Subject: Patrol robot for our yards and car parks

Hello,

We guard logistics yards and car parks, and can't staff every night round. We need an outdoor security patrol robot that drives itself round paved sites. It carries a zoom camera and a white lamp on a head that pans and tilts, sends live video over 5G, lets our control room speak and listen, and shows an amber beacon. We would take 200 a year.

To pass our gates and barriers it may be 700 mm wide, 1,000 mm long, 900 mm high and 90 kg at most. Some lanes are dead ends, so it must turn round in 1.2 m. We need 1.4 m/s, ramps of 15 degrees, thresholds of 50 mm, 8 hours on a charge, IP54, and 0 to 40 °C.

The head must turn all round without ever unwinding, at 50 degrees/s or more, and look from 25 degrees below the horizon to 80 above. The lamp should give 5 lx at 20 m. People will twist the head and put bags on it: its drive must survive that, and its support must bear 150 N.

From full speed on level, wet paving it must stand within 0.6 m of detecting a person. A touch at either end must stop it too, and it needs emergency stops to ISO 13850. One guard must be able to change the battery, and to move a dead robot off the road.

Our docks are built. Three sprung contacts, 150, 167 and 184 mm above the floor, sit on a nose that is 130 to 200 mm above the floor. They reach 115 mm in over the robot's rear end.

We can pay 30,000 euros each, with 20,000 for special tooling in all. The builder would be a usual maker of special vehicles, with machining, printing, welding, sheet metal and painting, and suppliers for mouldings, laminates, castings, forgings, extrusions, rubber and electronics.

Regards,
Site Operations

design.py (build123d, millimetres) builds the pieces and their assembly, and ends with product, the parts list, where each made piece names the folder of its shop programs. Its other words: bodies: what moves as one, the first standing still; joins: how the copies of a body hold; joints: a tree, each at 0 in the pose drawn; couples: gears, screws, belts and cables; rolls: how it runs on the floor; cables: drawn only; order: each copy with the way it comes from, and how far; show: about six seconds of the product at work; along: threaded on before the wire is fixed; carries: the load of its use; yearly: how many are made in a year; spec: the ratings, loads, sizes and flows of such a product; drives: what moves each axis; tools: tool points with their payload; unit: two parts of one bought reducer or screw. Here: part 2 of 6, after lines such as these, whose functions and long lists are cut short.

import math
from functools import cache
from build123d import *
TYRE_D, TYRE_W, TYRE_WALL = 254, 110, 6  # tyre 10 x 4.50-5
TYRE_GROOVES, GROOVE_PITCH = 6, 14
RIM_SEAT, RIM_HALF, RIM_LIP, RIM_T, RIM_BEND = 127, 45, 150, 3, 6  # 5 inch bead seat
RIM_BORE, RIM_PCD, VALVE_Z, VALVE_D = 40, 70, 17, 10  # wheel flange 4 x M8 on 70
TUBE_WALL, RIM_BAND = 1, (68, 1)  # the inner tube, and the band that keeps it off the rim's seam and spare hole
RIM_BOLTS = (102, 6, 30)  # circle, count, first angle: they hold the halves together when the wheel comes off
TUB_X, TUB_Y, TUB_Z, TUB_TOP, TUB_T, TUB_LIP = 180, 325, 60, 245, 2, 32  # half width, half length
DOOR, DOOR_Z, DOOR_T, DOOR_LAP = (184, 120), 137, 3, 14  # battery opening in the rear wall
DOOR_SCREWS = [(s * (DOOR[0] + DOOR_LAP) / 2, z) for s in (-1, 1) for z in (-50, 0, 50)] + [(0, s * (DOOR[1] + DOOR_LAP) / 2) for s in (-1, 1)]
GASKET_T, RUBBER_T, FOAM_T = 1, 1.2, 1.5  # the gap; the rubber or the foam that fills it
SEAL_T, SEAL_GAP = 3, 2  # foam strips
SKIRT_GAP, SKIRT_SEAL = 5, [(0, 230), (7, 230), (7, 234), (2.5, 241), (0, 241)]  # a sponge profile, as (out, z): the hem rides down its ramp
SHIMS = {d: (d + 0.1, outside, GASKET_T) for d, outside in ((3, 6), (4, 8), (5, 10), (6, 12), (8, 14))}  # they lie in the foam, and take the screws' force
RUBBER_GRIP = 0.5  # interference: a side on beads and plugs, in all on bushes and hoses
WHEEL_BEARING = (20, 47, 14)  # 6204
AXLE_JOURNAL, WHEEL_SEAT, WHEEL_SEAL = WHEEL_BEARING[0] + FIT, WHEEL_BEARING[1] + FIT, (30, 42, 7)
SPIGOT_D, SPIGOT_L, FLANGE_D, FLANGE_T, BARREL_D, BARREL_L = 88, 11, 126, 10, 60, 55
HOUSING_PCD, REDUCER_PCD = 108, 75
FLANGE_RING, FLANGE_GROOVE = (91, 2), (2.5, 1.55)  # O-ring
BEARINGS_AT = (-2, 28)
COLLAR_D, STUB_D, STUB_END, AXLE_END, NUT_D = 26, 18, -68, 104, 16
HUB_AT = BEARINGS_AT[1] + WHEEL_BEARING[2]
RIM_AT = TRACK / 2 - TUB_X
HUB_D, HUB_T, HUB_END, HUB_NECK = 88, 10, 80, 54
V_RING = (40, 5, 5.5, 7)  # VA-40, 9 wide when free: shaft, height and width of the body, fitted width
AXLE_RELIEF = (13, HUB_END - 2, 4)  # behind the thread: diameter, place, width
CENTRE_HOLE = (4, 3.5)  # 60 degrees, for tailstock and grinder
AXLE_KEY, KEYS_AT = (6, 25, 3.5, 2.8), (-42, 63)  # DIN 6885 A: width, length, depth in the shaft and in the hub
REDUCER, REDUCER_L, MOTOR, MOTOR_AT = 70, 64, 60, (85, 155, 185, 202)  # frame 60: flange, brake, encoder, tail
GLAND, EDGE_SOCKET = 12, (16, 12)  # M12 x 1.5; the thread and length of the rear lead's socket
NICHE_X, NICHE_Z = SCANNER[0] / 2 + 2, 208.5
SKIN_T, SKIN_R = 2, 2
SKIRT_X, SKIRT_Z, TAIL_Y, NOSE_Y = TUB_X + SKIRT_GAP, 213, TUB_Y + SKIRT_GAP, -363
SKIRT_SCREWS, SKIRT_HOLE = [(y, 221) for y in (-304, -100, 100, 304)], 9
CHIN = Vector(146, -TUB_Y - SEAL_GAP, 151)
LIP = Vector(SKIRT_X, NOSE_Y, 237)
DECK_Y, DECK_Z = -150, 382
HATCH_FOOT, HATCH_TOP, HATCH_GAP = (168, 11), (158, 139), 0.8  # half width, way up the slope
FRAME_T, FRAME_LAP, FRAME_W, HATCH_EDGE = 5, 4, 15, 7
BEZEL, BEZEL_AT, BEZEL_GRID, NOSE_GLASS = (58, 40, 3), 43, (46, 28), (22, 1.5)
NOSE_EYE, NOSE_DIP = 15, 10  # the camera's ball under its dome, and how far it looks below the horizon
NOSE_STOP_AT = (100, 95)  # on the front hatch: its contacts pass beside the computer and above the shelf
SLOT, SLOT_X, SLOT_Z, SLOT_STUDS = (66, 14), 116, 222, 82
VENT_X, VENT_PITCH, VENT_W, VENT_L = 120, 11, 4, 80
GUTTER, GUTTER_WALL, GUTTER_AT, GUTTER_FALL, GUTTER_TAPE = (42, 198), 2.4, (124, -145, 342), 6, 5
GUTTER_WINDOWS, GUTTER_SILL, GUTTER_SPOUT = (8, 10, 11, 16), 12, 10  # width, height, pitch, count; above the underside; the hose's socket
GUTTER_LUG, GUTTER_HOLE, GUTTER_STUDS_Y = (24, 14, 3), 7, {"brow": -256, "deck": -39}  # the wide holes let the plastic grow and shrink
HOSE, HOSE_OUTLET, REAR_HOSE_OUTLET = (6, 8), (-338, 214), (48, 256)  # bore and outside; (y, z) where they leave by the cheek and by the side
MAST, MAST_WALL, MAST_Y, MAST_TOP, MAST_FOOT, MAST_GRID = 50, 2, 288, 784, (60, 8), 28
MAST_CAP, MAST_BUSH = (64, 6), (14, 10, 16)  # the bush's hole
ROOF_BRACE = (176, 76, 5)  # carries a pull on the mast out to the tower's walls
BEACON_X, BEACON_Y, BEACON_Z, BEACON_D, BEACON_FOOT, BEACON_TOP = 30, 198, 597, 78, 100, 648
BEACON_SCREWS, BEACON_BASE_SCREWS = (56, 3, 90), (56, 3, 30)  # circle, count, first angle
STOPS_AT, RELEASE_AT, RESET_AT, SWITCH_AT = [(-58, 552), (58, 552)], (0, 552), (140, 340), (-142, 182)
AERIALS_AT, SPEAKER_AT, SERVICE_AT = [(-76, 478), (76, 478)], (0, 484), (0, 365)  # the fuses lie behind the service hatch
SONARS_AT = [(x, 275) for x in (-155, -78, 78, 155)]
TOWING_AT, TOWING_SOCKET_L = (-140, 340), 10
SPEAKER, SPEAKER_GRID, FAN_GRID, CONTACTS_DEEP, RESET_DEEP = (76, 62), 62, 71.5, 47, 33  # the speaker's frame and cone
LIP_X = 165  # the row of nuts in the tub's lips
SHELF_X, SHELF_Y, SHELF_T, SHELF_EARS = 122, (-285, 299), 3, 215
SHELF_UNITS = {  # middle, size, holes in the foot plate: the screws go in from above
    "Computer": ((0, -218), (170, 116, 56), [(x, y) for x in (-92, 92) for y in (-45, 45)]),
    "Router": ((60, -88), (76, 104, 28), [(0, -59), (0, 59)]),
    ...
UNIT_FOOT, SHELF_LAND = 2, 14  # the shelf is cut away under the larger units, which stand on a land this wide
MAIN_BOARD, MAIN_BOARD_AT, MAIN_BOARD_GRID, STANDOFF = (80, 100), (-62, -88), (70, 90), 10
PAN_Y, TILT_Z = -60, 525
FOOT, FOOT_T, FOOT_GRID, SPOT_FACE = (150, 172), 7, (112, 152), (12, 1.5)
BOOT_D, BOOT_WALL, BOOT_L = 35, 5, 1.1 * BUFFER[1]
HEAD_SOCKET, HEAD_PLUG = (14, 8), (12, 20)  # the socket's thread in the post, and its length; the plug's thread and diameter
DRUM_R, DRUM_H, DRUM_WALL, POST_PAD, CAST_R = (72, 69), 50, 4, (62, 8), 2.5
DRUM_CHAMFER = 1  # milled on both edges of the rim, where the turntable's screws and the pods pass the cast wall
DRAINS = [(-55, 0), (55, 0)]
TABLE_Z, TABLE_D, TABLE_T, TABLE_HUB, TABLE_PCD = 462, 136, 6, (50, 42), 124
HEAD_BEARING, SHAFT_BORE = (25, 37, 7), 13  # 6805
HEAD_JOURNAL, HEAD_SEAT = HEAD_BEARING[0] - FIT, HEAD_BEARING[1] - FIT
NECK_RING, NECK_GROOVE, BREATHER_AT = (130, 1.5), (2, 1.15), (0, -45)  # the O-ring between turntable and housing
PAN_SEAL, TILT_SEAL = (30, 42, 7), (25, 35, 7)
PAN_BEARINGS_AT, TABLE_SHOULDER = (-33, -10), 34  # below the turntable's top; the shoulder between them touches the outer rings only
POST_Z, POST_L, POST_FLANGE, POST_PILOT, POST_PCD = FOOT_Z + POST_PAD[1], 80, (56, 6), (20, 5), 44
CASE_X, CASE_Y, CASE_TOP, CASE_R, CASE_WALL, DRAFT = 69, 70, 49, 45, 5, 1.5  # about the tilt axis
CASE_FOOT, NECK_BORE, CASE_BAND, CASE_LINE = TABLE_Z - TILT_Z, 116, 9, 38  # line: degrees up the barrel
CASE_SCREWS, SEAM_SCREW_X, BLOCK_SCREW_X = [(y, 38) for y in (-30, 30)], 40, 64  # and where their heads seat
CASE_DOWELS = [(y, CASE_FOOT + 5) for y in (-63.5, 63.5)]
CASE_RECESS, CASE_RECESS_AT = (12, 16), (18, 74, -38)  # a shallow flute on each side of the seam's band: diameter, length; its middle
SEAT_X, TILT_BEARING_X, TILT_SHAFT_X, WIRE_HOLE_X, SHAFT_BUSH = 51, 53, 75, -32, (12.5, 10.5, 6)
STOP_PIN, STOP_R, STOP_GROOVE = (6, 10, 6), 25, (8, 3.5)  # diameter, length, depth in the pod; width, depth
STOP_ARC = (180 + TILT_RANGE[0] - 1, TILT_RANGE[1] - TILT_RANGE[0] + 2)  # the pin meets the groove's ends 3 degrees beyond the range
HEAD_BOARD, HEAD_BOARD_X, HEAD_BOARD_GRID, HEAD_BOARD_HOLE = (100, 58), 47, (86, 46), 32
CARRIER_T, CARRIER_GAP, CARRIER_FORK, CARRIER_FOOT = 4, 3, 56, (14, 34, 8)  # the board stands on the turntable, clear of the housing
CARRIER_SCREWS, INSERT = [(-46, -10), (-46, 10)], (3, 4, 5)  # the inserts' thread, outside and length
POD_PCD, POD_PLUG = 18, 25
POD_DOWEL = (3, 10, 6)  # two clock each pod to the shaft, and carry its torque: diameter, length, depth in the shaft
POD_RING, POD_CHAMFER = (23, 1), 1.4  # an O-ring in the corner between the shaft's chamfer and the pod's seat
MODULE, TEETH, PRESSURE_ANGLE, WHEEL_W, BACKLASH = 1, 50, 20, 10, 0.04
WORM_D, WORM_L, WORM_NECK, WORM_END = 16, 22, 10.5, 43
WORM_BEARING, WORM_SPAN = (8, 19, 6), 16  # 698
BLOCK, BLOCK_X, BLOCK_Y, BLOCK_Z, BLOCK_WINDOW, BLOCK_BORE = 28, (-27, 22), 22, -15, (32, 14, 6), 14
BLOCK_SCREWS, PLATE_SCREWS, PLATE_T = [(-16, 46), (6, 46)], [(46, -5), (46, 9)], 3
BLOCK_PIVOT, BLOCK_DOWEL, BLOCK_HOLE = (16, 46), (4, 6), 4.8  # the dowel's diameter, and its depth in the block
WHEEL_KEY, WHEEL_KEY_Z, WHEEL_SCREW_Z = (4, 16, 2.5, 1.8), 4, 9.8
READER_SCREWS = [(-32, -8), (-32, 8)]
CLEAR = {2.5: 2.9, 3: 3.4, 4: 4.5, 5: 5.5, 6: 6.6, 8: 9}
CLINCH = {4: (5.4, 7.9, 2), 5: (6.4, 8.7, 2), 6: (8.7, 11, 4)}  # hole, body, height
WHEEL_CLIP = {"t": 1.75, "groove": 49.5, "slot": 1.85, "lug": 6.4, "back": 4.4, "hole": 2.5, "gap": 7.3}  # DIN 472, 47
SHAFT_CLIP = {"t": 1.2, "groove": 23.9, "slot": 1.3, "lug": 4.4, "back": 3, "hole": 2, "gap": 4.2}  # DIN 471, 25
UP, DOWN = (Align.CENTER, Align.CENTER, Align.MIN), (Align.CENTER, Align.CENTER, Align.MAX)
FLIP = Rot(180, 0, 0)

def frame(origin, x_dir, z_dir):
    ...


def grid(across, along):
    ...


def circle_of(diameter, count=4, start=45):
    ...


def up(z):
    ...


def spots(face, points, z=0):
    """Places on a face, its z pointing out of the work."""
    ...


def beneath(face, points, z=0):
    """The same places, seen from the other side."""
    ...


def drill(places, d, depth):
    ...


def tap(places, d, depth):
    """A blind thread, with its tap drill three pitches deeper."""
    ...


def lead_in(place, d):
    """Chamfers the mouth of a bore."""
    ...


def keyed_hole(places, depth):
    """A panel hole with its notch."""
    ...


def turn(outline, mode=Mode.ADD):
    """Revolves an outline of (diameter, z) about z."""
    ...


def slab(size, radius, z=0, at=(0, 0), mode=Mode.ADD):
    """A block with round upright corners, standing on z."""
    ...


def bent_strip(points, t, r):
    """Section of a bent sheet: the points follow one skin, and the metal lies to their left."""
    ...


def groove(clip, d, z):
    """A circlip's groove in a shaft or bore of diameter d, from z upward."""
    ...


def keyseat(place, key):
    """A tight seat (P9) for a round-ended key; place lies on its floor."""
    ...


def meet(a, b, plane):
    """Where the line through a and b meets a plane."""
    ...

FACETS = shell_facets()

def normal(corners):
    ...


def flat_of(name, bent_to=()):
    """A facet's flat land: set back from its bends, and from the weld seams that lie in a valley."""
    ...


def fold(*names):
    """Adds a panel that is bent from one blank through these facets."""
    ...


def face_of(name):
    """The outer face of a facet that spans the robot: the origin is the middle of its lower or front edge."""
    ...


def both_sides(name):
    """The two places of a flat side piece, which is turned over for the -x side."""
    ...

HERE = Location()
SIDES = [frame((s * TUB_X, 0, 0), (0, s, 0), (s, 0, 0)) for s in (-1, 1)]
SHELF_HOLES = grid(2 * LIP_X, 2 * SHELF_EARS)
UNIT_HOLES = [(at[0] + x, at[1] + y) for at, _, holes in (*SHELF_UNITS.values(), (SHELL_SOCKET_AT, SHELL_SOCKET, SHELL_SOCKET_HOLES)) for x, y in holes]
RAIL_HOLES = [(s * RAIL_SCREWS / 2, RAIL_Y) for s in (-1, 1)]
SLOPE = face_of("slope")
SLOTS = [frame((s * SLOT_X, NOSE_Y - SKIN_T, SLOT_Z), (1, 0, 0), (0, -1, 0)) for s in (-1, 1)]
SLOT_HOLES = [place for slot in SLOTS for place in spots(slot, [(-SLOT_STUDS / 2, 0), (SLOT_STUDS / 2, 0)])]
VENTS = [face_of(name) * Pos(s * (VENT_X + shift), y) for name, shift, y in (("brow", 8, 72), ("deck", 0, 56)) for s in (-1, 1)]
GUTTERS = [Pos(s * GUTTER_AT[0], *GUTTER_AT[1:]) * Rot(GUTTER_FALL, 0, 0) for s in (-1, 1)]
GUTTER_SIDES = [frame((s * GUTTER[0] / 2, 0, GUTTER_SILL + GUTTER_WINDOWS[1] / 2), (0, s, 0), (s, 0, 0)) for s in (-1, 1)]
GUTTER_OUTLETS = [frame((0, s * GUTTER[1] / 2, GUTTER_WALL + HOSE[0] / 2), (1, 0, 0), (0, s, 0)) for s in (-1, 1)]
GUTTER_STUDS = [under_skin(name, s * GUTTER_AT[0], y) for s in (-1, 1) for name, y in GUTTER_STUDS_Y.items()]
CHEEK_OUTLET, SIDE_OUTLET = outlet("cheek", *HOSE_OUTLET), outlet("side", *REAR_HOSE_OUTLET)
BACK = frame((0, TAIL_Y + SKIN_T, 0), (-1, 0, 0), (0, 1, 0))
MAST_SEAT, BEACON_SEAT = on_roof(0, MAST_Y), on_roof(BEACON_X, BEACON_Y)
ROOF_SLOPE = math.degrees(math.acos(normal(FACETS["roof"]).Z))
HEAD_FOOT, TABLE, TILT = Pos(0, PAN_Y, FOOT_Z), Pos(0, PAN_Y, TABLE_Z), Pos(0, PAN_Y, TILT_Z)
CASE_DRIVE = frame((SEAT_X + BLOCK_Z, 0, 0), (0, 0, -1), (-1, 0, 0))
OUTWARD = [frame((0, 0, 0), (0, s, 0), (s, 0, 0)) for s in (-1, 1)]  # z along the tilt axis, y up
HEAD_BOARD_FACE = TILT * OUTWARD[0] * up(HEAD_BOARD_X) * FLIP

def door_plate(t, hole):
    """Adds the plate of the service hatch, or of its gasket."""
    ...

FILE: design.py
def make_shelf():
    section = bent_strip([(SHELF_X, -22), (SHELF_X, 0), (-SHELF_X, 0), (-SHELF_X, -22)], SHELF_T, SHELF_T)
    with BuildPart() as shelf:
        extrude(Plane.XZ * section, amount=SHELF_EARS - 30, both=True)
        with BuildSketch(Plane.XY.offset(-SHELF_T)) as plan:
            with Locations((0, sum(SHELF_Y) / 2)):
                RectangleRounded(2 * SHELF_X - 22, SHELF_Y[1] - SHELF_Y[0], 6)
            with Locations((0, -SHELF_EARS), (0, SHELF_EARS)):
                RectangleRounded(2 * LIP_X + 26, 48, 6)
        extrude(plan.sketch, amount=SHELF_T)
        drill(spots(HERE, SHELF_HOLES), CLEAR[6], SHELF_T)
        drill(spots(HERE, UNIT_HOLES + RAIL_HOLES), CLINCH[4][0], SHELF_T)
        drill(spots(Pos(*MAIN_BOARD_AT), grid(*MAIN_BOARD_GRID)), 4.2, SHELF_T)
        for at, size, _ in (SHELF_UNITS[name] for name in ("Computer", "Router", "Network switch")):
            slab((size[0] - 2 * SHELF_LAND, size[1] - 2 * SHELF_LAND, SHELF_T), 8, -SHELF_T, at, Mode.SUBTRACT)
    return shelf.part


def sponge_strip(length):
    """Adds a length of the profile that seals the shell to the tub; it runs along x, and y = 0 is the floor."""
    with BuildSketch(Plane.YZ) as section:
        Polygon(*[(z, out) for out, z in SKIRT_SEAL[::-1]], align=None)
    extrude(section.sketch, amount=length / 2, both=True)


def make_skirt_seal():
    with BuildPart() as seal:
        sponge_strip(2 * TUB_Y)
    return seal.part


def make_tail_seal():
    with BuildPart() as seal:
        sponge_strip(2 * SKIRT_X)
    return seal.part


def make_nose_seal():
    """Follows the rear edges of cheeks, chin and scanner niche over the front wall."""
    low = CHIN.Z - 3
    half = [(NICHE_X - 1, NICHE_Z - 2), (NICHE_X - 1, low), (CHIN.X + 1, low), (SKIRT_X, LIP.Z - 4)]
    section = bent_strip([(-x, z) for x, z in half[::-1]] + half, 8, 1)
    with BuildPart() as seal:
        extrude(section, amount=SEAL_T, dir=(0, 0, 1))
    return seal.part


# ---- Axle unit

HOUSING_OUTSIDE = [(SPIGOT_D - 1.6, -SPIGOT_L), (SPIGOT_D, 0.8 - SPIGOT_L), (SPIGOT_D, 0), (FLANGE_D, 0), (FLANGE_D, FLANGE_T - 0.8),
                   (FLANGE_D - 1.6, FLANGE_T), (BARREL_D, FLANGE_T), (BARREL_D, BARREL_L - 1), (BARREL_D - 2, BARREL_L)]
HOUSING_INSIDE = [(WHEEL_BEARING[1] + 1.6, -SPIGOT_L), (WHEEL_SEAT, 0.8 - SPIGOT_L), (WHEEL_SEAT, HUB_AT),
                  (WHEEL_SEAL[1], HUB_AT), (WHEEL_SEAL[1], BARREL_L - 0.8), (WHEEL_SEAL[1] + 1, BARREL_L)]
HOUSING_GROOVE = BEARINGS_AT[0] - WHEEL_CLIP["slot"]


def make_bearing_housing():
    with BuildPart() as housing:
        turn(HOUSING_OUTSIDE + HOUSING_INSIDE[::-1])
        groove(WHEEL_CLIP, WHEEL_BEARING[1], HOUSING_GROOVE)
        ring, (wide, deep) = sum(FLANGE_RING), FLANGE_GROOVE
        turn([(ring - wide, 0), (ring + wide, 0), (ring + wide, deep), (ring - wide, deep)], Mode.SUBTRACT)
        drill(spots(HERE, circle_of(HOUSING_PCD), FLANGE_T), CLEAR[8], FLANGE_T)
        drill(spots(HERE, circle_of(REDUCER_PCD), FLANGE_T), CLEAR[6], FLANGE_T + SPIGOT_L)
    return housing.part


AXLE_KEYSEATS = [frame((d / 2 - AXLE_KEY[2], 0, z), (0, 0, 1), (1, 0, 0)) for d, z in zip((STUB_D, WHEEL_BEARING[0]), KEYS_AT)]


def axle_outside():
    seat, stub, collar = AXLE_JOURNAL, STUB_D - 0.02, BEARINGS_AT[0] + WHEEL_BEARING[2]
    step, (neck, relief, wide) = BEARINGS_AT[0] - 1.5, AXLE_RELIEF
    return [(stub - 2, STUB_END), (stub, STUB_END + 1), (stub, step - 1), (seat, step), (seat, collar), (COLLAR_D, collar),
            (COLLAR_D, BEARINGS_AT[1]), (seat, BEARINGS_AT[1]), (seat, relief - 1), (seat - 2, relief), (neck, relief), (neck, relief + wide),
            (NUT_D, relief + wide), (NUT_D, AXLE_END - 1.5), (NUT_D - 3, AXLE_END)]


def make_axle():
    with BuildPart() as axle:
        mouth, deep = CENTRE_HOLE
        turn([(0, STUB_END + deep), (mouth, STUB_END), *axle_outside(), (mouth, AXLE_END), (0, AXLE_END - deep)])
        for place in AXLE_KEYSEATS:
            keyseat(place, AXLE_KEY)
    return axle.part


HUB_FACE, HUB_BORE, HUB_SPIGOT = RIM_AT - RIM_T, WHEEL_BEARING[0] + 0.04, RIM_BORE - 0.2
HUB_OUTSIDE = [(WHEEL_SEAL[0] - 2, HUB_AT), (WHEEL_SEAL[0], HUB_AT + 2), (WHEEL_SEAL[0], HUB_NECK), (V_RING[0], HUB_NECK + 2),
               (V_RING[0], HUB_FACE - HUB_T), (HUB_D, HUB_FACE - HUB_T), (HUB_D, HUB_FACE - 0.5), (HUB_D - 1, HUB_FACE),
               (HUB_SPIGOT, HUB_FACE), (HUB_SPIGOT, HUB_END - 1), (HUB_SPIGOT - 2, HUB_END)]
HUB_INSIDE = [(HUB_BORE + 1, HUB_AT), (HUB_BORE, HUB_AT + 0.5), (HUB_BORE, HUB_END)]


def make_hub():
    with BuildPart() as hub:
        turn(HUB_OUTSIDE + HUB_INSIDE[::-1])
        with Locations((0, 0, HUB_AT)):
            Box(WHEEL_BEARING[0] / 2 + AXLE_KEY[3], AXLE_KEY[0], HUB_END - HUB_AT, align=(Align.MIN, Align.CENTER, Align.MIN), mode=Mode.SUBTRACT)
        drill(spots(HERE, circle_of(RIM_PCD), HUB_FACE), 8, HUB_T)
    return hub.part


VALVE_HOLE = frame((RIM_SEAT / 2, 0, VALVE_Z), (0, 0, 1), (1, 0, 0))


def make_rim_half():
    seat = RIM_SEAT / 2
    section = bent_strip([(RIM_BORE / 2, 0), (seat, 0), (seat, RIM_HALF), (RIM_LIP / 2, RIM_HALF)], RIM_T, RIM_BEND / 2)
    with BuildPart() as rim:
        revolve(Plane.XZ * section, axis=Axis.Z)
        drill(spots(HERE, circle_of(RIM_PCD), RIM_T), CLEAR[8], RIM_T)
        drill(spots(HERE, circle_of(*RIM_BOLTS), RIM_T), CLEAR[6], RIM_T)
        drill([VALVE_HOLE], VALVE_D, RIM_T + 1)
    return rim.part


TYRE_INSIDE = [(RIM_SEAT / 2 - RUBBER_GRIP, RIM_HALF - 11), (RIM_LIP / 2 + 2, RIM_HALF - TYRE_WALL), (95, TYRE_W / 2 - TYRE_WALL),
               (110, TYRE_W / 2 - 15), (TYRE_D / 2 - 11, TYRE_W / 2 - 28), (TYRE_D / 2 - 8.5, 0)]


def make_tyre():
    seat, top, side, lip = RIM_SEAT / 2 - RUBBER_GRIP, TYRE_D / 2, TYRE_W / 2, RIM_LIP / 2
    outside = [(seat, RIM_HALF - 3), (seat + 3.5, RIM_HALF), (lip + 1, RIM_HALF), (95, side), (115, side - 10), (top - 3.5, side - 25), (top, 0)]
    with BuildPart() as tyre:
        with BuildSketch(Plane.XZ) as section:
            with BuildLine():
                Polyline(outside[2], outside[1], outside[0], TYRE_INSIDE[0])
                Spline(*outside[2:], tangents=((1, 0.6), (0, -1)))
                Spline(*TYRE_INSIDE, tangents=((1, 0.2), (0, -1)))
                Line(outside[-1], TYRE_INSIDE[-1])
            make_face()
            mirror(about=Plane.XZ)
            for k in range(TYRE_GROOVES):
                z = (k - (TYRE_GROOVES - 1) / 2) * GROOVE_PITCH
                with Locations((top + 1 - z * z / 250, z)):
                    SlotOverall(10, 3.5, mode=Mode.SUBTRACT)
        revolve(section.sketch, axis=Axis.Z)
    return tyre.part


def tube_section(inset):
    """The room between tyre and rim band, made smaller all round."""
    band = RIM_SEAT / 2 + RIM_BAND[1]
    shifts = [(0, -1), (0.4, -0.9), (0, -1), (-0.8, -0.6), (-1, -0.3), (-1, 0)]
    points = [(x + a * inset, z + b * inset) for (x, z), (a, b) in zip([(band + inset, TYRE_INSIDE[0][1] + 0.3), *TYRE_INSIDE[1:]], shifts)]
    with BuildSketch(Plane.XZ) as section:
        with BuildLine():
            Spline(*points, tangents=((1, 0.2), (0, -1)))
            Polyline(points[-1], (band + inset, 0), points[0])
        make_face()
        mirror(about=Plane.XZ)
    return section.sketch


def make_inner_tube():
    """Runs at 1.5 bar; the valve goes through the outer rim half."""
    with BuildPart() as tube:
        revolve(tube_section(0), axis=Axis.Z)
        revolve(tube_section(TUBE_WALL), axis=Axis.Z, mode=Mode.SUBTRACT)
        with Locations(VALVE_HOLE * up(RIM_BAND[1] + TUBE_WALL / 2)):
            Cylinder(VALVE_D / 2 - 1, 18, align=DOWN)
    return tube.part


def make_rim_band():
    wide, thick = RIM_BAND
    with BuildPart() as band:
        turn([(RIM_SEAT, -wide / 2), (RIM_SEAT + 2 * thick, -wide / 2), (RIM_SEAT + 2 * thick, wide / 2), (RIM_SEAT, wide / 2)])
        drill([VALVE_HOLE * up(2 * thick)], VALVE_D, 3 * thick)
    return band.part


# The drive unit's parts: z runs along the motor from the axle, y is up
def motor_block(start, end, size=MOTOR, corner=7):
    with BuildSketch(Plane.XY.offset(start)) as plan:
        Rectangle(size, size)
        chamfer(plan.vertices(), corner)
    extrude(plan.sketch, amount=end - start)


def make_reducer():
    """In the axle unit's coordinates: the bevel box, the planetary stages and the motor's flange."""
    along = frame((0, 0, -SPIGOT_L - REDUCER_L / 2), (0, 1, 0), (1, 0, 0))
    with BuildPart() as reducer:
        slab((REDUCER, REDUCER, REDUCER_L), 5, -SPIGOT_L - REDUCER_L)
        turn([(0, -SPIGOT_L), (WHEEL_SEAT - 0.04, -SPIGOT_L), (WHEEL_SEAT - 0.04, 3 - SPIGOT_L), (0, 3 - SPIGOT_L)])
        with Locations(along * Pos(0, 0, REDUCER / 2)):
            Cylinder(MOTOR / 2 - 1, MOTOR_AT[0] - REDUCER / 2, align=UP)
        with Locations(along * Pos(0, 0, MOTOR_AT[0])):
            Box(MOTOR, MOTOR, 12, align=DOWN)
        drill([HERE], 28.1, 2 * REDUCER_L)
        drill([up(16.1 - SPIGOT_L - REDUCER_L / 2)], 63, 30)
        drill([along * Pos(0, 0, MOTOR_AT[0])], 14.1, MOTOR_AT[0])
        drill(spots(HERE, circle_of(REDUCER_PCD), -SPIGOT_L), 6, 14)
    return reducer.part


def make_reducer_output():
    """The hollow shaft with its bevel wheel, whose teeth are left undrawn."""
    middle, end = -SPIGOT_L - REDUCER_L / 2, -SPIGOT_L - REDUCER_L
    with BuildPart() as sleeve:
        turn([(STUB_D, -SPIGOT_L), (28, -SPIGOT_L), (28, middle + 16), (58, middle + 16), (58, middle + 12), (36, middle + 7.5),
              (28, middle + 7.5), (28, end), (STUB_D, end)])
        with Locations(up(-SPIGOT_L)):
            Box(STUB_D / 2 + AXLE_KEY[3], AXLE_KEY[0], REDUCER_L, align=(Align.MIN, Align.CENTER, Align.MAX), mode=Mode.SUBTRACT)
    return sleeve.part


def make_motor_stator():
    start, end = MOTOR_AT[:2]
    with BuildPart() as stator:
        motor_block(start, end)
        turn([(0, start), (14.1, start), (14.1, start + 10), (31, start + 10), (31, end - 8), (14.1, end - 8), (14.1, end), (0, end)], Mode.SUBTRACT)
        with Locations((0, MOTOR / 2, end - 14)):
            Box(20, 6, 16, align=(Align.CENTER, Align.MIN, Align.CENTER))  # power socket
    return stator.part


def make_motor_rotor():
    start, end = MOTOR_AT[:2]
    with BuildPart() as rotor:
        turn([(0, 18), (14.8, 18), (23.8, 29), (14, 29), (14, start + 11), (30, start + 11), (30, end - 9), (14, end - 9), (14, MOTOR_AT[2] + 5), (0, MOTOR_AT[2] + 5)])
    return rotor.part


def make_motor_brake():
    with BuildPart() as brake:
        motor_block(*MOTOR_AT[1:3])
        drill([Pos(0, 0, MOTOR_AT[2])], 14.1, MOTOR_AT[2] - MOTOR_AT[1])
        with Locations((0, MOTOR / 2, sum(MOTOR_AT[1:3]) / 2)):
            Box(16, 4, 12, align=(Align.CENTER, Align.MIN, Align.CENTER))  # socket
    return brake.part


def make_motor_encoder():
    with BuildPart() as encoder:
        motor_block(*MOTOR_AT[2:], MOTOR - 4, 10)
        drill([Pos(0, 0, MOTOR_AT[2]) * FLIP], 14.1, 6)
        with Locations((0, MOTOR / 2 - 2, MOTOR_AT[2] + 8)):
            Box(16, 6, 12, align=(Align.CENTER, Align.MIN, Align.CENTER))  # socket
    return encoder.part


# ---- Shell

def hatch_outline(grow=0):
    """The front hatch's trapezium on the slope, grown all round."""
    (x0, y0), (x1, y1) = HATCH_FOOT, HATCH_TOP
    with BuildSketch() as outline:
        Polygon((-x0 - grow, y0 - grow), (x0 + grow, y0 - grow), (x1 + grow, y1 + grow), (-x1 - grow, y1 + grow), align=None)
        fillet(outline.vertices(), max(4 + grow, 3))
    return outline.sketch


def hatch_holes():
    rows = [(x - HATCH_EDGE, y + s * HATCH_EDGE) for (x, y), s in ((HATCH_FOOT, 1), (HATCH_TOP, -1))]
    middle = [(a + b) / 2 for a, b in zip(*rows)]
    return [(x * k / 2, y) for x, y in rows for k in range(-2, 3)] + [(s * middle[0], middle[1]) for s in (-1, 1)]


def make_nose_panel():
    with BuildPart() as nose:
        fold("chin", "band", "slope", "brow", "deck")
        with Locations((0, NOSE_Y, NICHE_Z)):  # the scanner's notch
            Box(2 * NICHE_X, 100, 70, align=DOWN, mode=Mode.SUBTRACT)
        with BuildSketch(*map(Plane, SLOTS)) as slots:
            RectangleRounded(*SLOT, 1.5)
        extrude(slots.sketch, amount=-SKIN_T, mode=Mode.SUBTRACT)
        drill(SLOT_HOLES, 3, SKIN_T)
        extrude(SLOPE * hatch_outline(HATCH_GAP), amount=-SKIN_T, mode=Mode.SUBTRACT)
        for vent in VENTS:
            with BuildSketch(Plane(vent)) as slits:
                with GridLocations(VENT_PITCH, 0, 3, 1):
                    SlotOverall(VENT_L, VENT_W, rotation=90)
            extrude(slits.sketch, amount=-SKIN_T, mode=Mode.SUBTRACT)
        deck = Pos(0, PAN_Y, DECK_Z + SKIN_T)
        drill(spots(deck, grid(*FOOT_GRID)), 8, SKIN_T)
        drill([deck], BOOT_D - 2 * BOOT_WALL, SKIN_T)
    return nose.part


def below_skin(gap):
    """Cuts off what of a gutter comes nearer than this to deck and brow."""
    for name in GUTTER_STUDS_Y:
        split(bisect_by=Plane(GUTTERS[1].inverse() * face_of(name) * up(-SKIN_T - gap)), keep=Keep.BOTTOM)


def make_vent_gutter():
    """Hangs on two studs with its rim in a foam tape, and comes out through the front hatch; its floor falls toward the nose."""
    wide, long = GUTTER
    window, high, pitch, count = GUTTER_WINDOWS
    with BuildPart() as gutter:
        slab((wide, long, 45), 4)
        below_skin(SEAL_GAP)
        for stud, s in zip(GUTTER_STUDS[2:], (-1, 1)):
            skin = Plane(GUTTERS[1].inverse() * stud)
            with BuildSketch(skin.offset(SEAL_GAP)):  # the lug passes under the tape
                with Locations((0, s * GUTTER_TAPE)):
                    RectangleRounded(GUTTER_LUG[0], GUTTER_LUG[1] + 2 * GUTTER_TAPE, 3)
            extrude(amount=GUTTER_LUG[2])
            with BuildSketch(skin):  # and its pad sets the tape's squeeze
                RectangleRounded(*GUTTER_LUG[:2], 3)
            extrude(amount=SEAL_GAP)
            drill([skin.location * FLIP], GUTTER_HOLE, SEAL_GAP + GUTTER_LUG[2])
        slab((wide - 2 * GUTTER_WALL, long - 2 * GUTTER_WALL, 45), 4 - GUTTER_WALL, GUTTER_WALL, mode=Mode.SUBTRACT)
        for s in (-1, 1):
            slab((HOSE[1] + 2 * GUTTER_WALL, GUTTER_SPOUT, HOSE[1] + 2 * GUTTER_WALL), 1, 0, (0, s * (long - GUTTER_SPOUT) / 2))
        with Locations(*GUTTER_SIDES):
            with GridLocations(pitch, 0, count, 1):
                Box(window, high, GUTTER_WALL, align=DOWN, mode=Mode.SUBTRACT)
        drill(GUTTER_OUTLETS, HOSE[1], GUTTER_SPOUT)
    return gutter.part


def make_gutter_tape():
    """Stuck under deck and brow, along the gutter's rim."""
    wide, long = (size - GUTTER_WALL for size in GUTTER)
    with BuildPart() as room:
        slab((2 * wide, long + 2 * GUTTER_TAPE, 45), 4)
        below_skin(SEAL_T)
    with BuildPart() as tape:
        slab((wide + GUTTER_TAPE, long + GUTTER_TAPE, 45), GUTTER_TAPE)
        slab((wide - GUTTER_TAPE, long - GUTTER_TAPE, 45), 0.5, mode=Mode.SUBTRACT)
        below_skin(0)
        add(room.part, mode=Mode.SUBTRACT)
    return tape.part


def drain_hose(spout, mouth, reach, drop):
    """Adds a hose from a gutter's spout to a hole in the skin; it comes down this far inside the hole."""
    start, knee = GUTTERS[1] * spout * up(-GUTTER_SPOUT), (mouth * up(-reach)).position
    corners = [start.position, (start * up(GUTTER_SPOUT + 22)).position, knee + Vector(0, 0, drop), knee, (mouth * up(SKIN_T + 3)).position]
    with BuildLine() as path:
        FilletPolyline(*corners, radius=2.5 * HOSE[1])
    with BuildSketch(Plane(start)) as section:
        Circle(HOSE[1] / 2)
        Circle(HOSE[0] / 2, mode=Mode.SUBTRACT)
    sweep(section.sketch, path=path.wire())


def make_drain_hose_right():
    with BuildPart() as hose:
        drain_hose(GUTTER_OUTLETS[0], CHEEK_OUTLET, 22, 30)
    return hose.part


def make_drain_hose_left():
    with BuildPart() as hose:
        add(mirror(make_drain_hose_right(), Plane.YZ, mode=Mode.PRIVATE))
    return hose.part


def make_rear_hose_right():
    """Drains the gutter while the robot climbs."""
    with BuildPart() as hose:
        drain_hose(GUTTER_OUTLETS[1], SIDE_OUTLET, 54, 65)
    return hose.part


def make_rear_hose_left():
    with BuildPart() as hose:
        add(mirror(make_rear_hose_right(), Plane.YZ, mode=Mode.PRIVATE))
    return hose.part


def make_scanner_niche():
    """Closes the notch toward the inside; its legs stand on the chin."""
    section = bent_strip([(-NICHE_X, CHIN.Z), (-NICHE_X, NICHE_Z), (NICHE_X, NICHE_Z), (NICHE_X, CHIN.Z)], SKIN_T, SKIN_R)
    with BuildPart() as niche:
        extrude(Plane.XZ.offset(-CHIN.Y) * section, amount=CHIN.Y - NOSE_Y - 0.4, dir=(0, -1, 0))
        split(bisect_by=Plane(CHIN, z_dir=-normal(FACETS["chin"])))
    return niche.part


def make_tower_panel():
    with BuildPart() as tower:
        fold("tower", "roof")
        drill(spots(MAST_SEAT, grid(MAST_GRID, MAST_GRID)), CLEAR[6], SKIN_T)
        drill(spots(BEACON_SEAT, circle_of(*BEACON_BASE_SCREWS)), CLEAR[4], SKIN_T)
        drill([MAST_SEAT], MAST_BUSH[0] + 0.5, SKIN_T)
        drill([BEACON_SEAT], GLAND + 0.5, SKIN_T)
    return tower.part


def make_roof_brace():
    with BuildPart() as brace:
        slab(ROOF_BRACE, 4, -ROOF_BRACE[2])
        drill(spots(HERE, grid(MAST_GRID, MAST_GRID)), CLEAR[6], ROOF_BRACE[2])
        drill([HERE], MAST_BUSH[0] + 0.5, ROOF_BRACE[2])
    return brace.part

def make_side_panel_right():
    with BuildPart() as side:
        fold("skirt", "side", "shoulder")
        drill(spots(SIDES[1], SKIRT_SCREWS, SKIRT_GAP + SKIN_T), SKIRT_HOLE, SKIN_T)
        drill([SIDE_OUTLET * up(SKIN_T)], HOSE[1] - RUBBER_GRIP, SKIN_T)
    return side.part


def make_side_panel_left():
    with BuildPart() as side:
        add(mirror(make_side_panel_right(), Plane.YZ, mode=Mode.PRIVATE))
    return side.part


def flat_facet(name, place, t=SKIN_T):
    """Adds a flat piece of the shell, lying on z = 0."""
    corners = [Plane(place).to_local_coords(p) for p in flat_of(name)]
    with BuildSketch() as outline:
        Polygon(*[(p.X, p.Y) for p in corners], align=None)
    extrude(outline.sketch, amount=t)


def make_cheek():
    with BuildPart() as cheek:
        flat_facet("cheek", both_sides("cheek")[0])
        drill([both_sides("cheek")[0].inverse() * CHEEK_OUTLET * up(SKIN_T)], HOSE[1] - RUBBER_GRIP, SKIN_T)
    return cheek.part


def make_wing():
    with BuildPart() as wing:
        flat_facet("wing", both_sides("wing")[0])
    return wing.part


def make_tower_side():
    with BuildPart() as flank:
        flat_facet("flank", both_sides("flank")[0])
    return flank.part


def make_tail_panel():
    with BuildPart() as tail:
        flat_facet("tail", BACK, -SKIN_T)
        keyed_hole(spots(HERE, [*STOPS_AT, RELEASE_AT]), SKIN_T)
        drill(spots(HERE, AERIALS_AT), 12.3, SKIN_T)
        drill(spots(HERE, SONARS_AT), 18.3, SKIN_T)
        drill(spots(Pos(*SPEAKER_AT), [(0, 0), *circle_of(18, 6, 0), *circle_of(36, 12, 0), *circle_of(54, 18, 0)]), 4.5, SKIN_T)
        drill(spots(Pos(*SPEAKER_AT), grid(SPEAKER_GRID, SPEAKER_GRID)), CLEAR[4], SKIN_T)
        drill(spots(HERE, [RESET_AT, TOWING_AT]), 16.2, SKIN_T)
        slab((*DOOR, SKIN_T), 3, -SKIN_T, SERVICE_AT, Mode.SUBTRACT)
        drill(spots(Pos(*SERVICE_AT), DOOR_SCREWS), CLINCH[4][0], SKIN_T)
    return tail.part


def make_service_hatch():
    """Comes off with the fan."""
    with BuildPart() as hatch:
        door_plate(SKIN_T, CLEAR[4])
        drill([FLIP], 76, SKIN_T)
        drill(beneath(HERE, grid(FAN_GRID, FAN_GRID)), CLEAR[4], SKIN_T)
    return hatch.part


def make_speaker_gasket():
    with BuildPart() as gasket:
        slab((SPEAKER[0], SPEAKER[0], RUBBER_T), 8)
        drill([FLIP], SPEAKER[1], RUBBER_T)
        drill(beneath(HERE, grid(SPEAKER_GRID, SPEAKER_GRID)), CLEAR[4], RUBBER_T)
    return gasket.part


def make_lamp_gasket():
    with BuildPart() as gasket:
        slab((SLOT_STUDS + 10, 20, RUBBER_T), 3)
        slab((*SLOT, RUBBER_T), 1.5, mode=Mode.SUBTRACT)
        drill(beneath(HERE, [(s * SLOT_STUDS / 2, 0) for s in (-1, 1)]), CLEAR[3], RUBBER_T)
    return gasket.part


def make_hatch_frame():
    with BuildPart() as ring:
        extrude(hatch_outline(FRAME_LAP), amount=-FRAME_T)
        extrude(hatch_outline(-FRAME_W), amount=-FRAME_T, mode=Mode.SUBTRACT)
        drill(spots(HERE, hatch_holes()), 4, FRAME_T)
    return ring.part


def make_front_gasket():
    with BuildPart() as gasket:
        extrude(hatch_outline(), amount=FOAM_T)
        extrude(hatch_outline(-FRAME_W), amount=FOAM_T, mode=Mode.SUBTRACT)
        drill(beneath(HERE, hatch_holes()), SHIMS[4][1], FOAM_T)
    return gasket.part


def make_front_hatch():
    with BuildPart() as hatch:
        extrude(hatch_outline(), amount=-SKIN_T)
        drill(spots(HERE, hatch_holes()), CLEAR[4], SKIN_T)
        drill(spots(Pos(0, BEZEL_AT), grid(*BEZEL_GRID)), CLEAR[3], SKIN_T)
        drill([Pos(0, BEZEL_AT)], NOSE_EYE + 2, SKIN_T)
        keyed_hole([Pos(*NOSE_STOP_AT)], SKIN_T)
    return hatch.part


def make_camera_bezel():
    with BuildPart() as bezel:
        slab(BEZEL, 3)
        drill([Pos(0, 0, BEZEL[2])], NOSE_GLASS[0] + 0.4, BEZEL[2])
        drill(spots(HERE, grid(*BEZEL_GRID), BEZEL[2]), CLEAR[3], BEZEL[2])
    return bezel.part


MAST_ROOT = meet(Vector(0, MAST_Y, 0), Vector(0, MAST_Y, 1), Plane(MAST_SEAT).offset(GASKET_T + MAST_FOOT[1]))


def make_mast():
    with BuildPart() as mast:
        slab((MAST, MAST, MAST_TOP - MAST_ROOT.Z + 10), 2 * MAST_WALL, -10)
        slab((MAST - 2 * MAST_WALL, MAST - 2 * MAST_WALL, MAST_TOP), MAST_WALL, -10, mode=Mode.SUBTRACT)
        split(bisect_by=Plane.XY.rotated((ROOF_SLOPE, 0, 0)))
    return mast.part


def make_mast_foot():
    with BuildPart() as foot:
        slab((MAST_FOOT[0], MAST_FOOT[0], MAST_FOOT[1]), 4)
        drill(beneath(HERE, grid(MAST_GRID, MAST_GRID)), 6, MAST_FOOT[1])
        drill([FLIP], MAST_BUSH[0], MAST_FOOT[1])
    return foot.part


def make_mast_gasket():
    with BuildPart() as gasket:
        slab((MAST_FOOT[0], MAST_FOOT[0], FOAM_T), 4)
        drill(beneath(HERE, grid(MAST_GRID, MAST_GRID)), SHIMS[6][1], FOAM_T)
        drill([FLIP], MAST_BUSH[0] + 0.5, FOAM_T)
    return gasket.part


def make_mast_cap():
    """A radome: the satellite antenna is bonded under it."""
    plug = MAST - 2 * MAST_WALL - 0.6
    with BuildPart() as cap:
        slab((MAST_CAP[0], MAST_CAP[0], MAST_CAP[1]), 5)
        chamfer(cap.edges().group_by(Axis.Z)[-1], 1)
        slab((plug, plug, 14), 2, -14)
        slab((plug - 6, plug - 6, 14), 2, -14, mode=Mode.SUBTRACT)
    return cap.part


BEACON_TOP_FACE = Pos(BEACON_X, BEACON_Y, BEACON_Z)
BEACON_SOLE = BEACON_TOP_FACE.inverse() * BEACON_SEAT * up(GASKET_T)
BEACON_BORE = 20  # room for the gland's nut


def make_beacon_base():
    """A wedge that levels the beacon on the sloping roof."""
    with BuildPart() as base:
        turn([(0, 0), (BEACON_D + 3, 0), (BEACON_D + 3, -4), (BEACON_FOOT, -13.5), (BEACON_FOOT, -30), (0, -30)])
        split(bisect_by=Plane(BEACON_SOLE))
        drill([HERE], BEACON_BORE, 30)
        drill(beneath(BEACON_SOLE, circle_of(*BEACON_BASE_SCREWS)), 3.3, 11)
        drill(spots(HERE, circle_of(*BEACON_SCREWS)), CLEAR[4], 30)
        drill(spots(HERE, circle_of(*BEACON_SCREWS), -5), 9, 30)
    return base.part


def make_beacon_gasket():
    """Between the roof and the base; the foam fills the steps of the printed sole."""
    with BuildPart() as gasket:
        Cylinder(BEACON_D / 2 + 5, FOAM_T, align=UP)
        drill([FLIP], BEACON_BORE, FOAM_T)
        drill(beneath(HERE, circle_of(*BEACON_BASE_SCREWS)), SHIMS[5][1], FOAM_T)
    return gasket.part


def make_beacon_seal():
    """Between the base and the beacon."""
    with BuildPart() as seal:
        Cylinder(BEACON_D / 2 + 1, RUBBER_T, align=UP)
        drill([FLIP], BEACON_BORE, RUBBER_T)
        drill(beneath(HERE, circle_of(*BEACON_SCREWS)), CLEAR[4], RUBBER_T)
    return seal.part


# ---- Head

def make_cable_boot():
    with BuildPart() as boot:
        Cylinder(BOOT_D / 2, BOOT_L, align=UP)
        drill([FLIP], BOOT_D - 2 * BOOT_WALL, BOOT_L)
    return boot.part


def head_base_body(stock=0):
    """The head's base as cast, with stock on the faces that are machined."""
    inner = DRUM_R[1] - DRUM_WALL
    lean = (DRUM_R[0] - DRUM_R[1]) / (DRUM_H - FOOT_T)
    top, toe = DRUM_H + stock, DRUM_R[0] + CAST_R + 0.2
    with BuildPart() as base:
        with BuildSketch(Plane.XY.offset(-stock)) as plan:
            RectangleRounded(FOOT[0] + 2 * stock, FOOT[1] + 2 * stock, 12)
        extrude(plan.sketch, amount=FOOT_T + stock, taper=2 * bool(stock))
        with BuildSketch(Plane.XZ) as wall:
            Polygon((0, 1), (toe, 1), (toe, FOOT_T), (DRUM_R[0], FOOT_T), (DRUM_R[1] - lean * stock, top), (inner + lean * stock, top),
                    (inner - lean * (DRUM_H - FOOT_T), FOOT_T), (POST_PAD[0] / 2 + 1, FOOT_T),
                    (POST_PAD[0] / 2 - stock, POST_PAD[1] + stock), (0, POST_PAD[1] + stock), align=None)
            fillet([wall.vertices().sort_by_distance((r, FOOT_T))[0] for r in (inner - 2, DRUM_R[0])], CAST_R)
        revolve(wall.sketch, axis=Axis.Z)
    return base.part


def make_head_base():
    with BuildPart() as base:
        add(head_base_body())
        chamfer(base.edges().group_by(Axis.Z)[-1], DRUM_CHAMFER)
        drill([Pos(0, 0, POST_PAD[1])], POST_PILOT[0], POST_PAD[1])
        drill(spots(HERE, circle_of(POST_PCD), POST_PAD[1]), CLEAR[4], POST_PAD[1])
        drill(spots(HERE, DRAINS, FOOT_T), 5, FOOT_T)
        drill(spots(HERE, grid(*FOOT_GRID), FOOT_T), CLEAR[6], FOOT_T)
        drill(spots(HERE, grid(*FOOT_GRID), FOOT_T), *SPOT_FACE)
    return base.part


WHEEL_KEYSEAT = frame((HEAD_BEARING[0] / 2 - WHEEL_KEY[2], 0, WHEEL_KEY_Z), (0, 0, 1), (1, 0, 0))
POST_SHOULDER = TABLE_Z + PAN_BEARINGS_AT[0] - POST_Z
POST_GROOVE = TABLE_Z + PAN_BEARINGS_AT[1] + HEAD_BEARING[2] - POST_Z
POST_KEYSEAT = Pos(0, 0, TABLE_Z - BLOCK_Z - POST_Z) * WHEEL_KEYSEAT
SLIP_RING_SCREWS = circle_of(19, 2, 90)


def post_outside():
    seat, land, pilot = HEAD_JOURNAL, PAN_SEAL[0], POST_PILOT[0] - 0.05
    return [(pilot - 1, -POST_PILOT[1]), (pilot, 0.5 - POST_PILOT[1]), (pilot, 0), (POST_FLANGE[0], 0), POST_FLANGE, (land, POST_FLANGE[1]),
            (land, POST_SHOULDER - 1.5), (land - 1.6, POST_SHOULDER), (seat, POST_SHOULDER), (seat, POST_L - 0.5), (seat - 1, POST_L)]


def make_pan_post():
    with BuildPart() as post:
        turn([(SHAFT_BORE, -POST_PILOT[1]), *post_outside(), (SHAFT_BORE, POST_L)])
        groove(SHAFT_CLIP, HEAD_BEARING[0], POST_GROOVE)
        keyseat(POST_KEYSEAT, WHEEL_KEY)
        drill(beneath(HERE, circle_of(POST_PCD)), 4, POST_FLANGE[1])
        tap(spots(HERE, SLIP_RING_SCREWS, POST_L), 2.5, 5)
        drill([up(-POST_PILOT[1]) * FLIP], HEAD_SOCKET[0], HEAD_SOCKET[1] + 2)
    return post.part


TABLE_SEATS = (PAN_BEARINGS_AT[0] + HEAD_BEARING[2], PAN_BEARINGS_AT[1])  # their floors
TABLE_END = -TABLE_HUB[1]
TABLE_OUTSIDE = [(TABLE_HUB[0] - 1, TABLE_END), (TABLE_HUB[0], TABLE_END + 0.5), (TABLE_HUB[0], -TABLE_T), (TABLE_D, -TABLE_T), (TABLE_D, 0)]
TABLE_INSIDE = [(PAN_SEAL[1] + 1, TABLE_END), (PAN_SEAL[1], TABLE_END + 0.8), (PAN_SEAL[1], TABLE_END + 7.5), (HEAD_BEARING[1] + 1, TABLE_END + 7.5),
                (HEAD_SEAT, TABLE_END + 8), (HEAD_SEAT, TABLE_SEATS[0]), (TABLE_SHOULDER, TABLE_SEATS[0]), (TABLE_SHOULDER, TABLE_SEATS[1]),
                (HEAD_SEAT, TABLE_SEATS[1]), (HEAD_SEAT, -0.5), (HEAD_BEARING[1] + 1, 0)]


def make_turntable():
    with BuildPart() as table:
        turn(TABLE_OUTSIDE + TABLE_INSIDE[::-1])
        drill(spots(HERE, circle_of(TABLE_PCD)), CLEAR[4], TABLE_T)
        drill(spots(HERE, BLOCK_SCREWS), BLOCK_HOLE, TABLE_T)
        drill(spots(HERE, READER_SCREWS), 3, TABLE_T)
        drill(spots(HERE, CARRIER_SCREWS), CLEAR[3], TABLE_T)
        drill([Pos(*BLOCK_PIVOT)], BLOCK_DOWEL[0], TABLE_T)
        drill([Pos(*BREATHER_AT)], 6, TABLE_T)
        bore, (wide, deep) = NECK_RING[0], NECK_GROOVE
        turn([(bore, 0), (bore + 2 * wide, 0), (bore + 2 * wide, -deep), (bore, -deep)], Mode.SUBTRACT)
    return table.part


CARRIER_POSTS = spots(TABLE.inverse() * HEAD_BOARD_FACE, grid(*HEAD_BOARD_GRID))


def make_board_carrier():
    """A fork round the tilt bearing's boss: the board is wired on it before the left housing half goes on."""
    back, axis, (long, wide, high) = -HEAD_BOARD_X - CARRIER_GAP - CARRIER_T, TILT_Z - TABLE_Z, CARRIER_FOOT
    half, rise = (size / 2 + 5 for size in HEAD_BOARD_GRID)
    side = [(wide / 2, 0), (wide / 2, high), (half, axis - rise), (half, axis + rise)]
    with BuildPart() as carrier:
        with BuildSketch(Plane.YZ.offset(back)) as fork:
            Polygon(*side, *[(-y, z) for y, z in side[::-1]], align=None)
            with Locations((0, axis + rise)):
                SlotCenterToCenter(2 * rise, CARRIER_FORK, rotation=90, mode=Mode.SUBTRACT)
            fillet(fork.vertices().group_by(Axis.Y)[-1], 3)
        extrude(amount=CARRIER_T)
        with Locations((back, 0, 0)):
            Box(long, wide, high, align=(Align.MIN, Align.CENTER, Align.MIN))
        with BuildSketch(*[Plane.XZ.offset(s * (wide / 2 - 1.5)) for s in (-1, 1)]):  # ribs
            Polygon((back, high), (back + long, high), (back + CARRIER_T, axis - rise - 3), (back, axis - rise - 3), align=None)
        extrude(amount=1.5, both=True)
        with Locations(*CARRIER_POSTS):
            Cylinder(INSERT[1], CARRIER_GAP, align=DOWN)
        drill(CARRIER_POSTS, INSERT[1], CARRIER_GAP + CARRIER_T)
        drill(beneath(HERE, CARRIER_SCREWS), INSERT[1], INSERT[2] + 1)
    return carrier.part


def case_section(x, inset, line=False):
    """The housing's outline across the tilt axis, which narrows with the draft."""
    inset += x * math.tan(math.radians(DRAFT))
    with BuildSketch(Plane.YZ.offset(x)) as section:
        with Locations((0, CASE_TOP - inset)):
            Rectangle(2 * (CASE_Y - inset), 140, align=(Align.CENTER, Align.MAX))
        fillet(section.vertices().group_by(Axis.Y)[-1], CASE_R - inset)
        if line:
            y, z, _ = Vector(CASE_Y - CASE_R, CASE_TOP - CASE_R) + Vector(CASE_R - inset + 0.6, 0).rotate(Axis.Z, CASE_LINE)
            with Locations((-y, z), (y, z)):
                Circle(1.8, mode=Mode.SUBTRACT)
    return section.sketch


def case_blend(outline):
    with BuildPart() as blend:
        turn(outline + [(outline[-1][0], 60), (0, 60), (0, outline[0][1])])
    return blend.part


def boss(points, d, top, web=0, wall=CASE_X - CASE_WALL):
    """Bosses that stand inward from the housing's side wall, up to x = top; a web runs up into the roof."""
    root = d + 2 * (wall - top) * math.tan(math.radians(DRAFT))
    with BuildPart() as stud:
        with BuildSketch(Plane.XY.offset(wall).reverse()) as foot:
            SlotOverall(root + web, root, rotation=90) if web else Circle(root / 2)
        extrude(foot.sketch, amount=wall - top, taper=DRAFT)
        slab((root + 8, root + web + 8, 2), root / 2 + 3, wall)
        fillet(stud.faces().filter_by(Plane.XY).sort_by(Axis.Z)[1].inner_wires()[0].edges(), CAST_R)
    return [place * Pos(0, web / 2) * stud.part for place in spots(OUTWARD[1], points)]


def case_points(points):
    """Places of the tilt drive's mounting face, as (y, z) of the housing."""
    return [(-y, -x) for x, y in points]


@cache
def case_skin(stock=0):
    """A housing half on the +x side, solid; stock: on the faces that are machined."""
    seam, low = GASKET_T / 2 - stock, CASE_FOOT - 2 * stock
    with BuildPart() as skin:
        loft([case_section(x, 0, True) for x in (seam, CASE_X + stock)], ruled=True)
        loft([case_section(x, -1) for x in (seam, CASE_BAND)], ruled=True)
        add(case_blend([(TABLE_D, low), (TABLE_D, CASE_FOOT + 3), (204, CASE_FOOT + 37)]), mode=Mode.INTERSECT)
        if stock:
            split(bisect_by=Plane((0, 0, low + 0.1), z_dir=(-math.tan(math.radians(DRAFT)), 0, 1)))
    return skin.part


def case_room(drive, stock=0):
    """The hollow of a housing half, round its bosses; drive: the half that carries the tilt drive."""
    seam, low = GASKET_T / 2 - stock, CASE_FOOT - 5 * stock - 1
    floor = CASE_X - CASE_WALL - (0 if drive else 3)  # thicker behind the stop pin's track
    bosses = boss([(0, 0)], 46, SEAT_X - stock, wall=floor) + boss(CASE_SCREWS, 12, seam, web=8)
    if drive:
        pad = boss(case_points([BLOCK_PIVOT]), 12, SEAT_X - stock, web=BLOCK_PIVOT[0] - BLOCK_SCREWS[0][0])
        bosses += pad + boss(case_points(READER_SCREWS), 9, SEAT_X - stock)
    else:
        bosses += boss([(0, 0)], 2 * STOP_R + 14, floor)
    with BuildPart() as room:
        loft([case_section(x, CASE_WALL) for x in (seam, CASE_X - CASE_WALL)], ruled=True)
        fillet(room.edges().group_by(Axis.X)[-1], 4)
        add(case_blend([(NECK_BORE, low), (NECK_BORE, CASE_FOOT + 6), (204, CASE_FOOT + 44)]), mode=Mode.INTERSECT)
        add(bosses, mode=Mode.SUBTRACT)
    return room.part


@cache
def case_body(drive):
    with BuildPart() as case:
        add(case_skin())
        add(case_room(drive), mode=Mode.SUBTRACT)
    return case.part


def machine_case():
    """The features that both halves have: bearing and seal seats, dowel holes, threads for the turntable, and the flutes."""
    inward = OUTWARD[1] * FLIP
    drill([inward * Pos(0, 0, -SEAT_X)], HEAD_SEAT, TILT_BEARING_X + HEAD_BEARING[2] - SEAT_X)
    drill([inward * Pos(0, 0, -SEAT_X)], TILT_SEAL[1], CASE_X - SEAT_X)
    lead_in(inward * up(-SEAT_X), HEAD_SEAT)
    lead_in(OUTWARD[1] * up(CASE_X), TILT_SEAL[1])
    drill(beneath(OUTWARD[1], CASE_DOWELS, GASKET_T / 2), 3, 5.5)
    drill(beneath(HERE, [p for p in circle_of(TABLE_PCD) if p[0] > 0], CASE_FOOT), 4, 14)
    x, y, z = CASE_RECESS_AT
    drill(spots(OUTWARD[1], [(-y, z), (y, z)], x + CASE_RECESS[1] / 2), *CASE_RECESS)


def make_housing_right():
    with BuildPart() as case:
        add(case_body(True))
        machine_case()
        tap(beneath(OUTWARD[1], CASE_SCREWS, GASKET_T / 2), 4, 12)
        tap(beneath(OUTWARD[1], case_points(READER_SCREWS), SEAT_X), 3, 8)
        drill(spots(OUTWARD[1], case_points(BLOCK_SCREWS), CASE_X), BLOCK_HOLE, CASE_X - SEAT_X)
        drill(spots(OUTWARD[1], case_points(BLOCK_SCREWS), CASE_X), 8, CASE_X - BLOCK_SCREW_X)
        drill(spots(OUTWARD[1], case_points([BLOCK_PIVOT]), CASE_X), BLOCK_DOWEL[0], CASE_X - SEAT_X)
    return case.part


def make_housing_left():
    """Built on the +x side like its mate, and turned half round."""
    with BuildSketch() as track:  # of the tilt's stop pin
        SlotArc(CenterArc((0, 0), STOP_R, *STOP_ARC), STOP_GROOVE[0])
    with BuildPart() as case:
        add(case_body(False))
        machine_case()
        drill(spots(OUTWARD[1], CASE_SCREWS, CASE_X), CLEAR[4], CASE_X)
        drill(spots(OUTWARD[1], CASE_SCREWS, CASE_X), 8, CASE_X - SEAM_SCREW_X)
        extrude(OUTWARD[1] * up(CASE_X) * track.sketch, amount=STOP_GROOVE[1], dir=(-1, 0, 0), mode=Mode.SUBTRACT)
    return case.part


def make_housing_gasket():
    seam = case_body(True).faces().sort_by(Axis.X)[0]
    with BuildPart() as gasket:
        extrude(up(-GASKET_T / 2) * OUTWARD[1].inverse() * seam, amount=FOAM_T / 2, dir=(0, 0, 1), both=True)
        drill(spots(HERE, CASE_SCREWS, FOAM_T), SHIMS[4][1], 2 * FOAM_T)
        drill(spots(HERE, CASE_DOWELS, FOAM_T), SHIMS[3][1], 2 * FOAM_T)
    return gasket.part


TILT_KEYSEAT = OUTWARD[1].inverse() * CASE_DRIVE * WHEEL_KEYSEAT
TILT_GROOVES = (-TILT_BEARING_X, TILT_BEARING_X - SHAFT_CLIP["slot"])
TILT_OUTSIDE = [(HEAD_JOURNAL - 2 * POD_CHAMFER, -TILT_SHAFT_X), (HEAD_JOURNAL, POD_CHAMFER - TILT_SHAFT_X),
                (HEAD_JOURNAL, TILT_SHAFT_X - POD_CHAMFER), (HEAD_JOURNAL - 2 * POD_CHAMFER, TILT_SHAFT_X)]
TILT_WIRE_HOLE = frame((0, HEAD_JOURNAL / 2, WIRE_HOLE_X), (1, 0, 0), (0, 1, 0))
TILT_DOWELS = spots(HERE, circle_of(POD_PCD, 2, 0), TILT_SHAFT_X) + beneath(HERE, circle_of(POD_PCD, 2, 0), -TILT_SHAFT_X)


def make_tilt_shaft():
    d, end = HEAD_BEARING[0], TILT_SHAFT_X
    with BuildPart() as shaft:
        turn([(SHAFT_BORE, -end), *TILT_OUTSIDE, (SHAFT_BORE, end)])
        for z in TILT_GROOVES:
            groove(SHAFT_CLIP, d, z)
        keyseat(TILT_KEYSEAT, WHEEL_KEY)
        drill([TILT_WIRE_HOLE], SHAFT_BUSH[0], d / 2)
        tap(spots(HERE, circle_of(POD_PCD), end) + beneath(HERE, circle_of(POD_PCD), -end), 3, 8)
        drill(TILT_DOWELS, POD_DOWEL[0], POD_DOWEL[2] + 1.5)
    return shaft.part


WORM_FLAT, WORM_TAIL = (0.5, 8), WORM_SPAN + WORM_BEARING[2]  # for the pulley's set screw: depth, length
WORM_TIP, WORM_ROOT = WORM_D + 2 * MODULE, WORM_D - 2.5 * MODULE
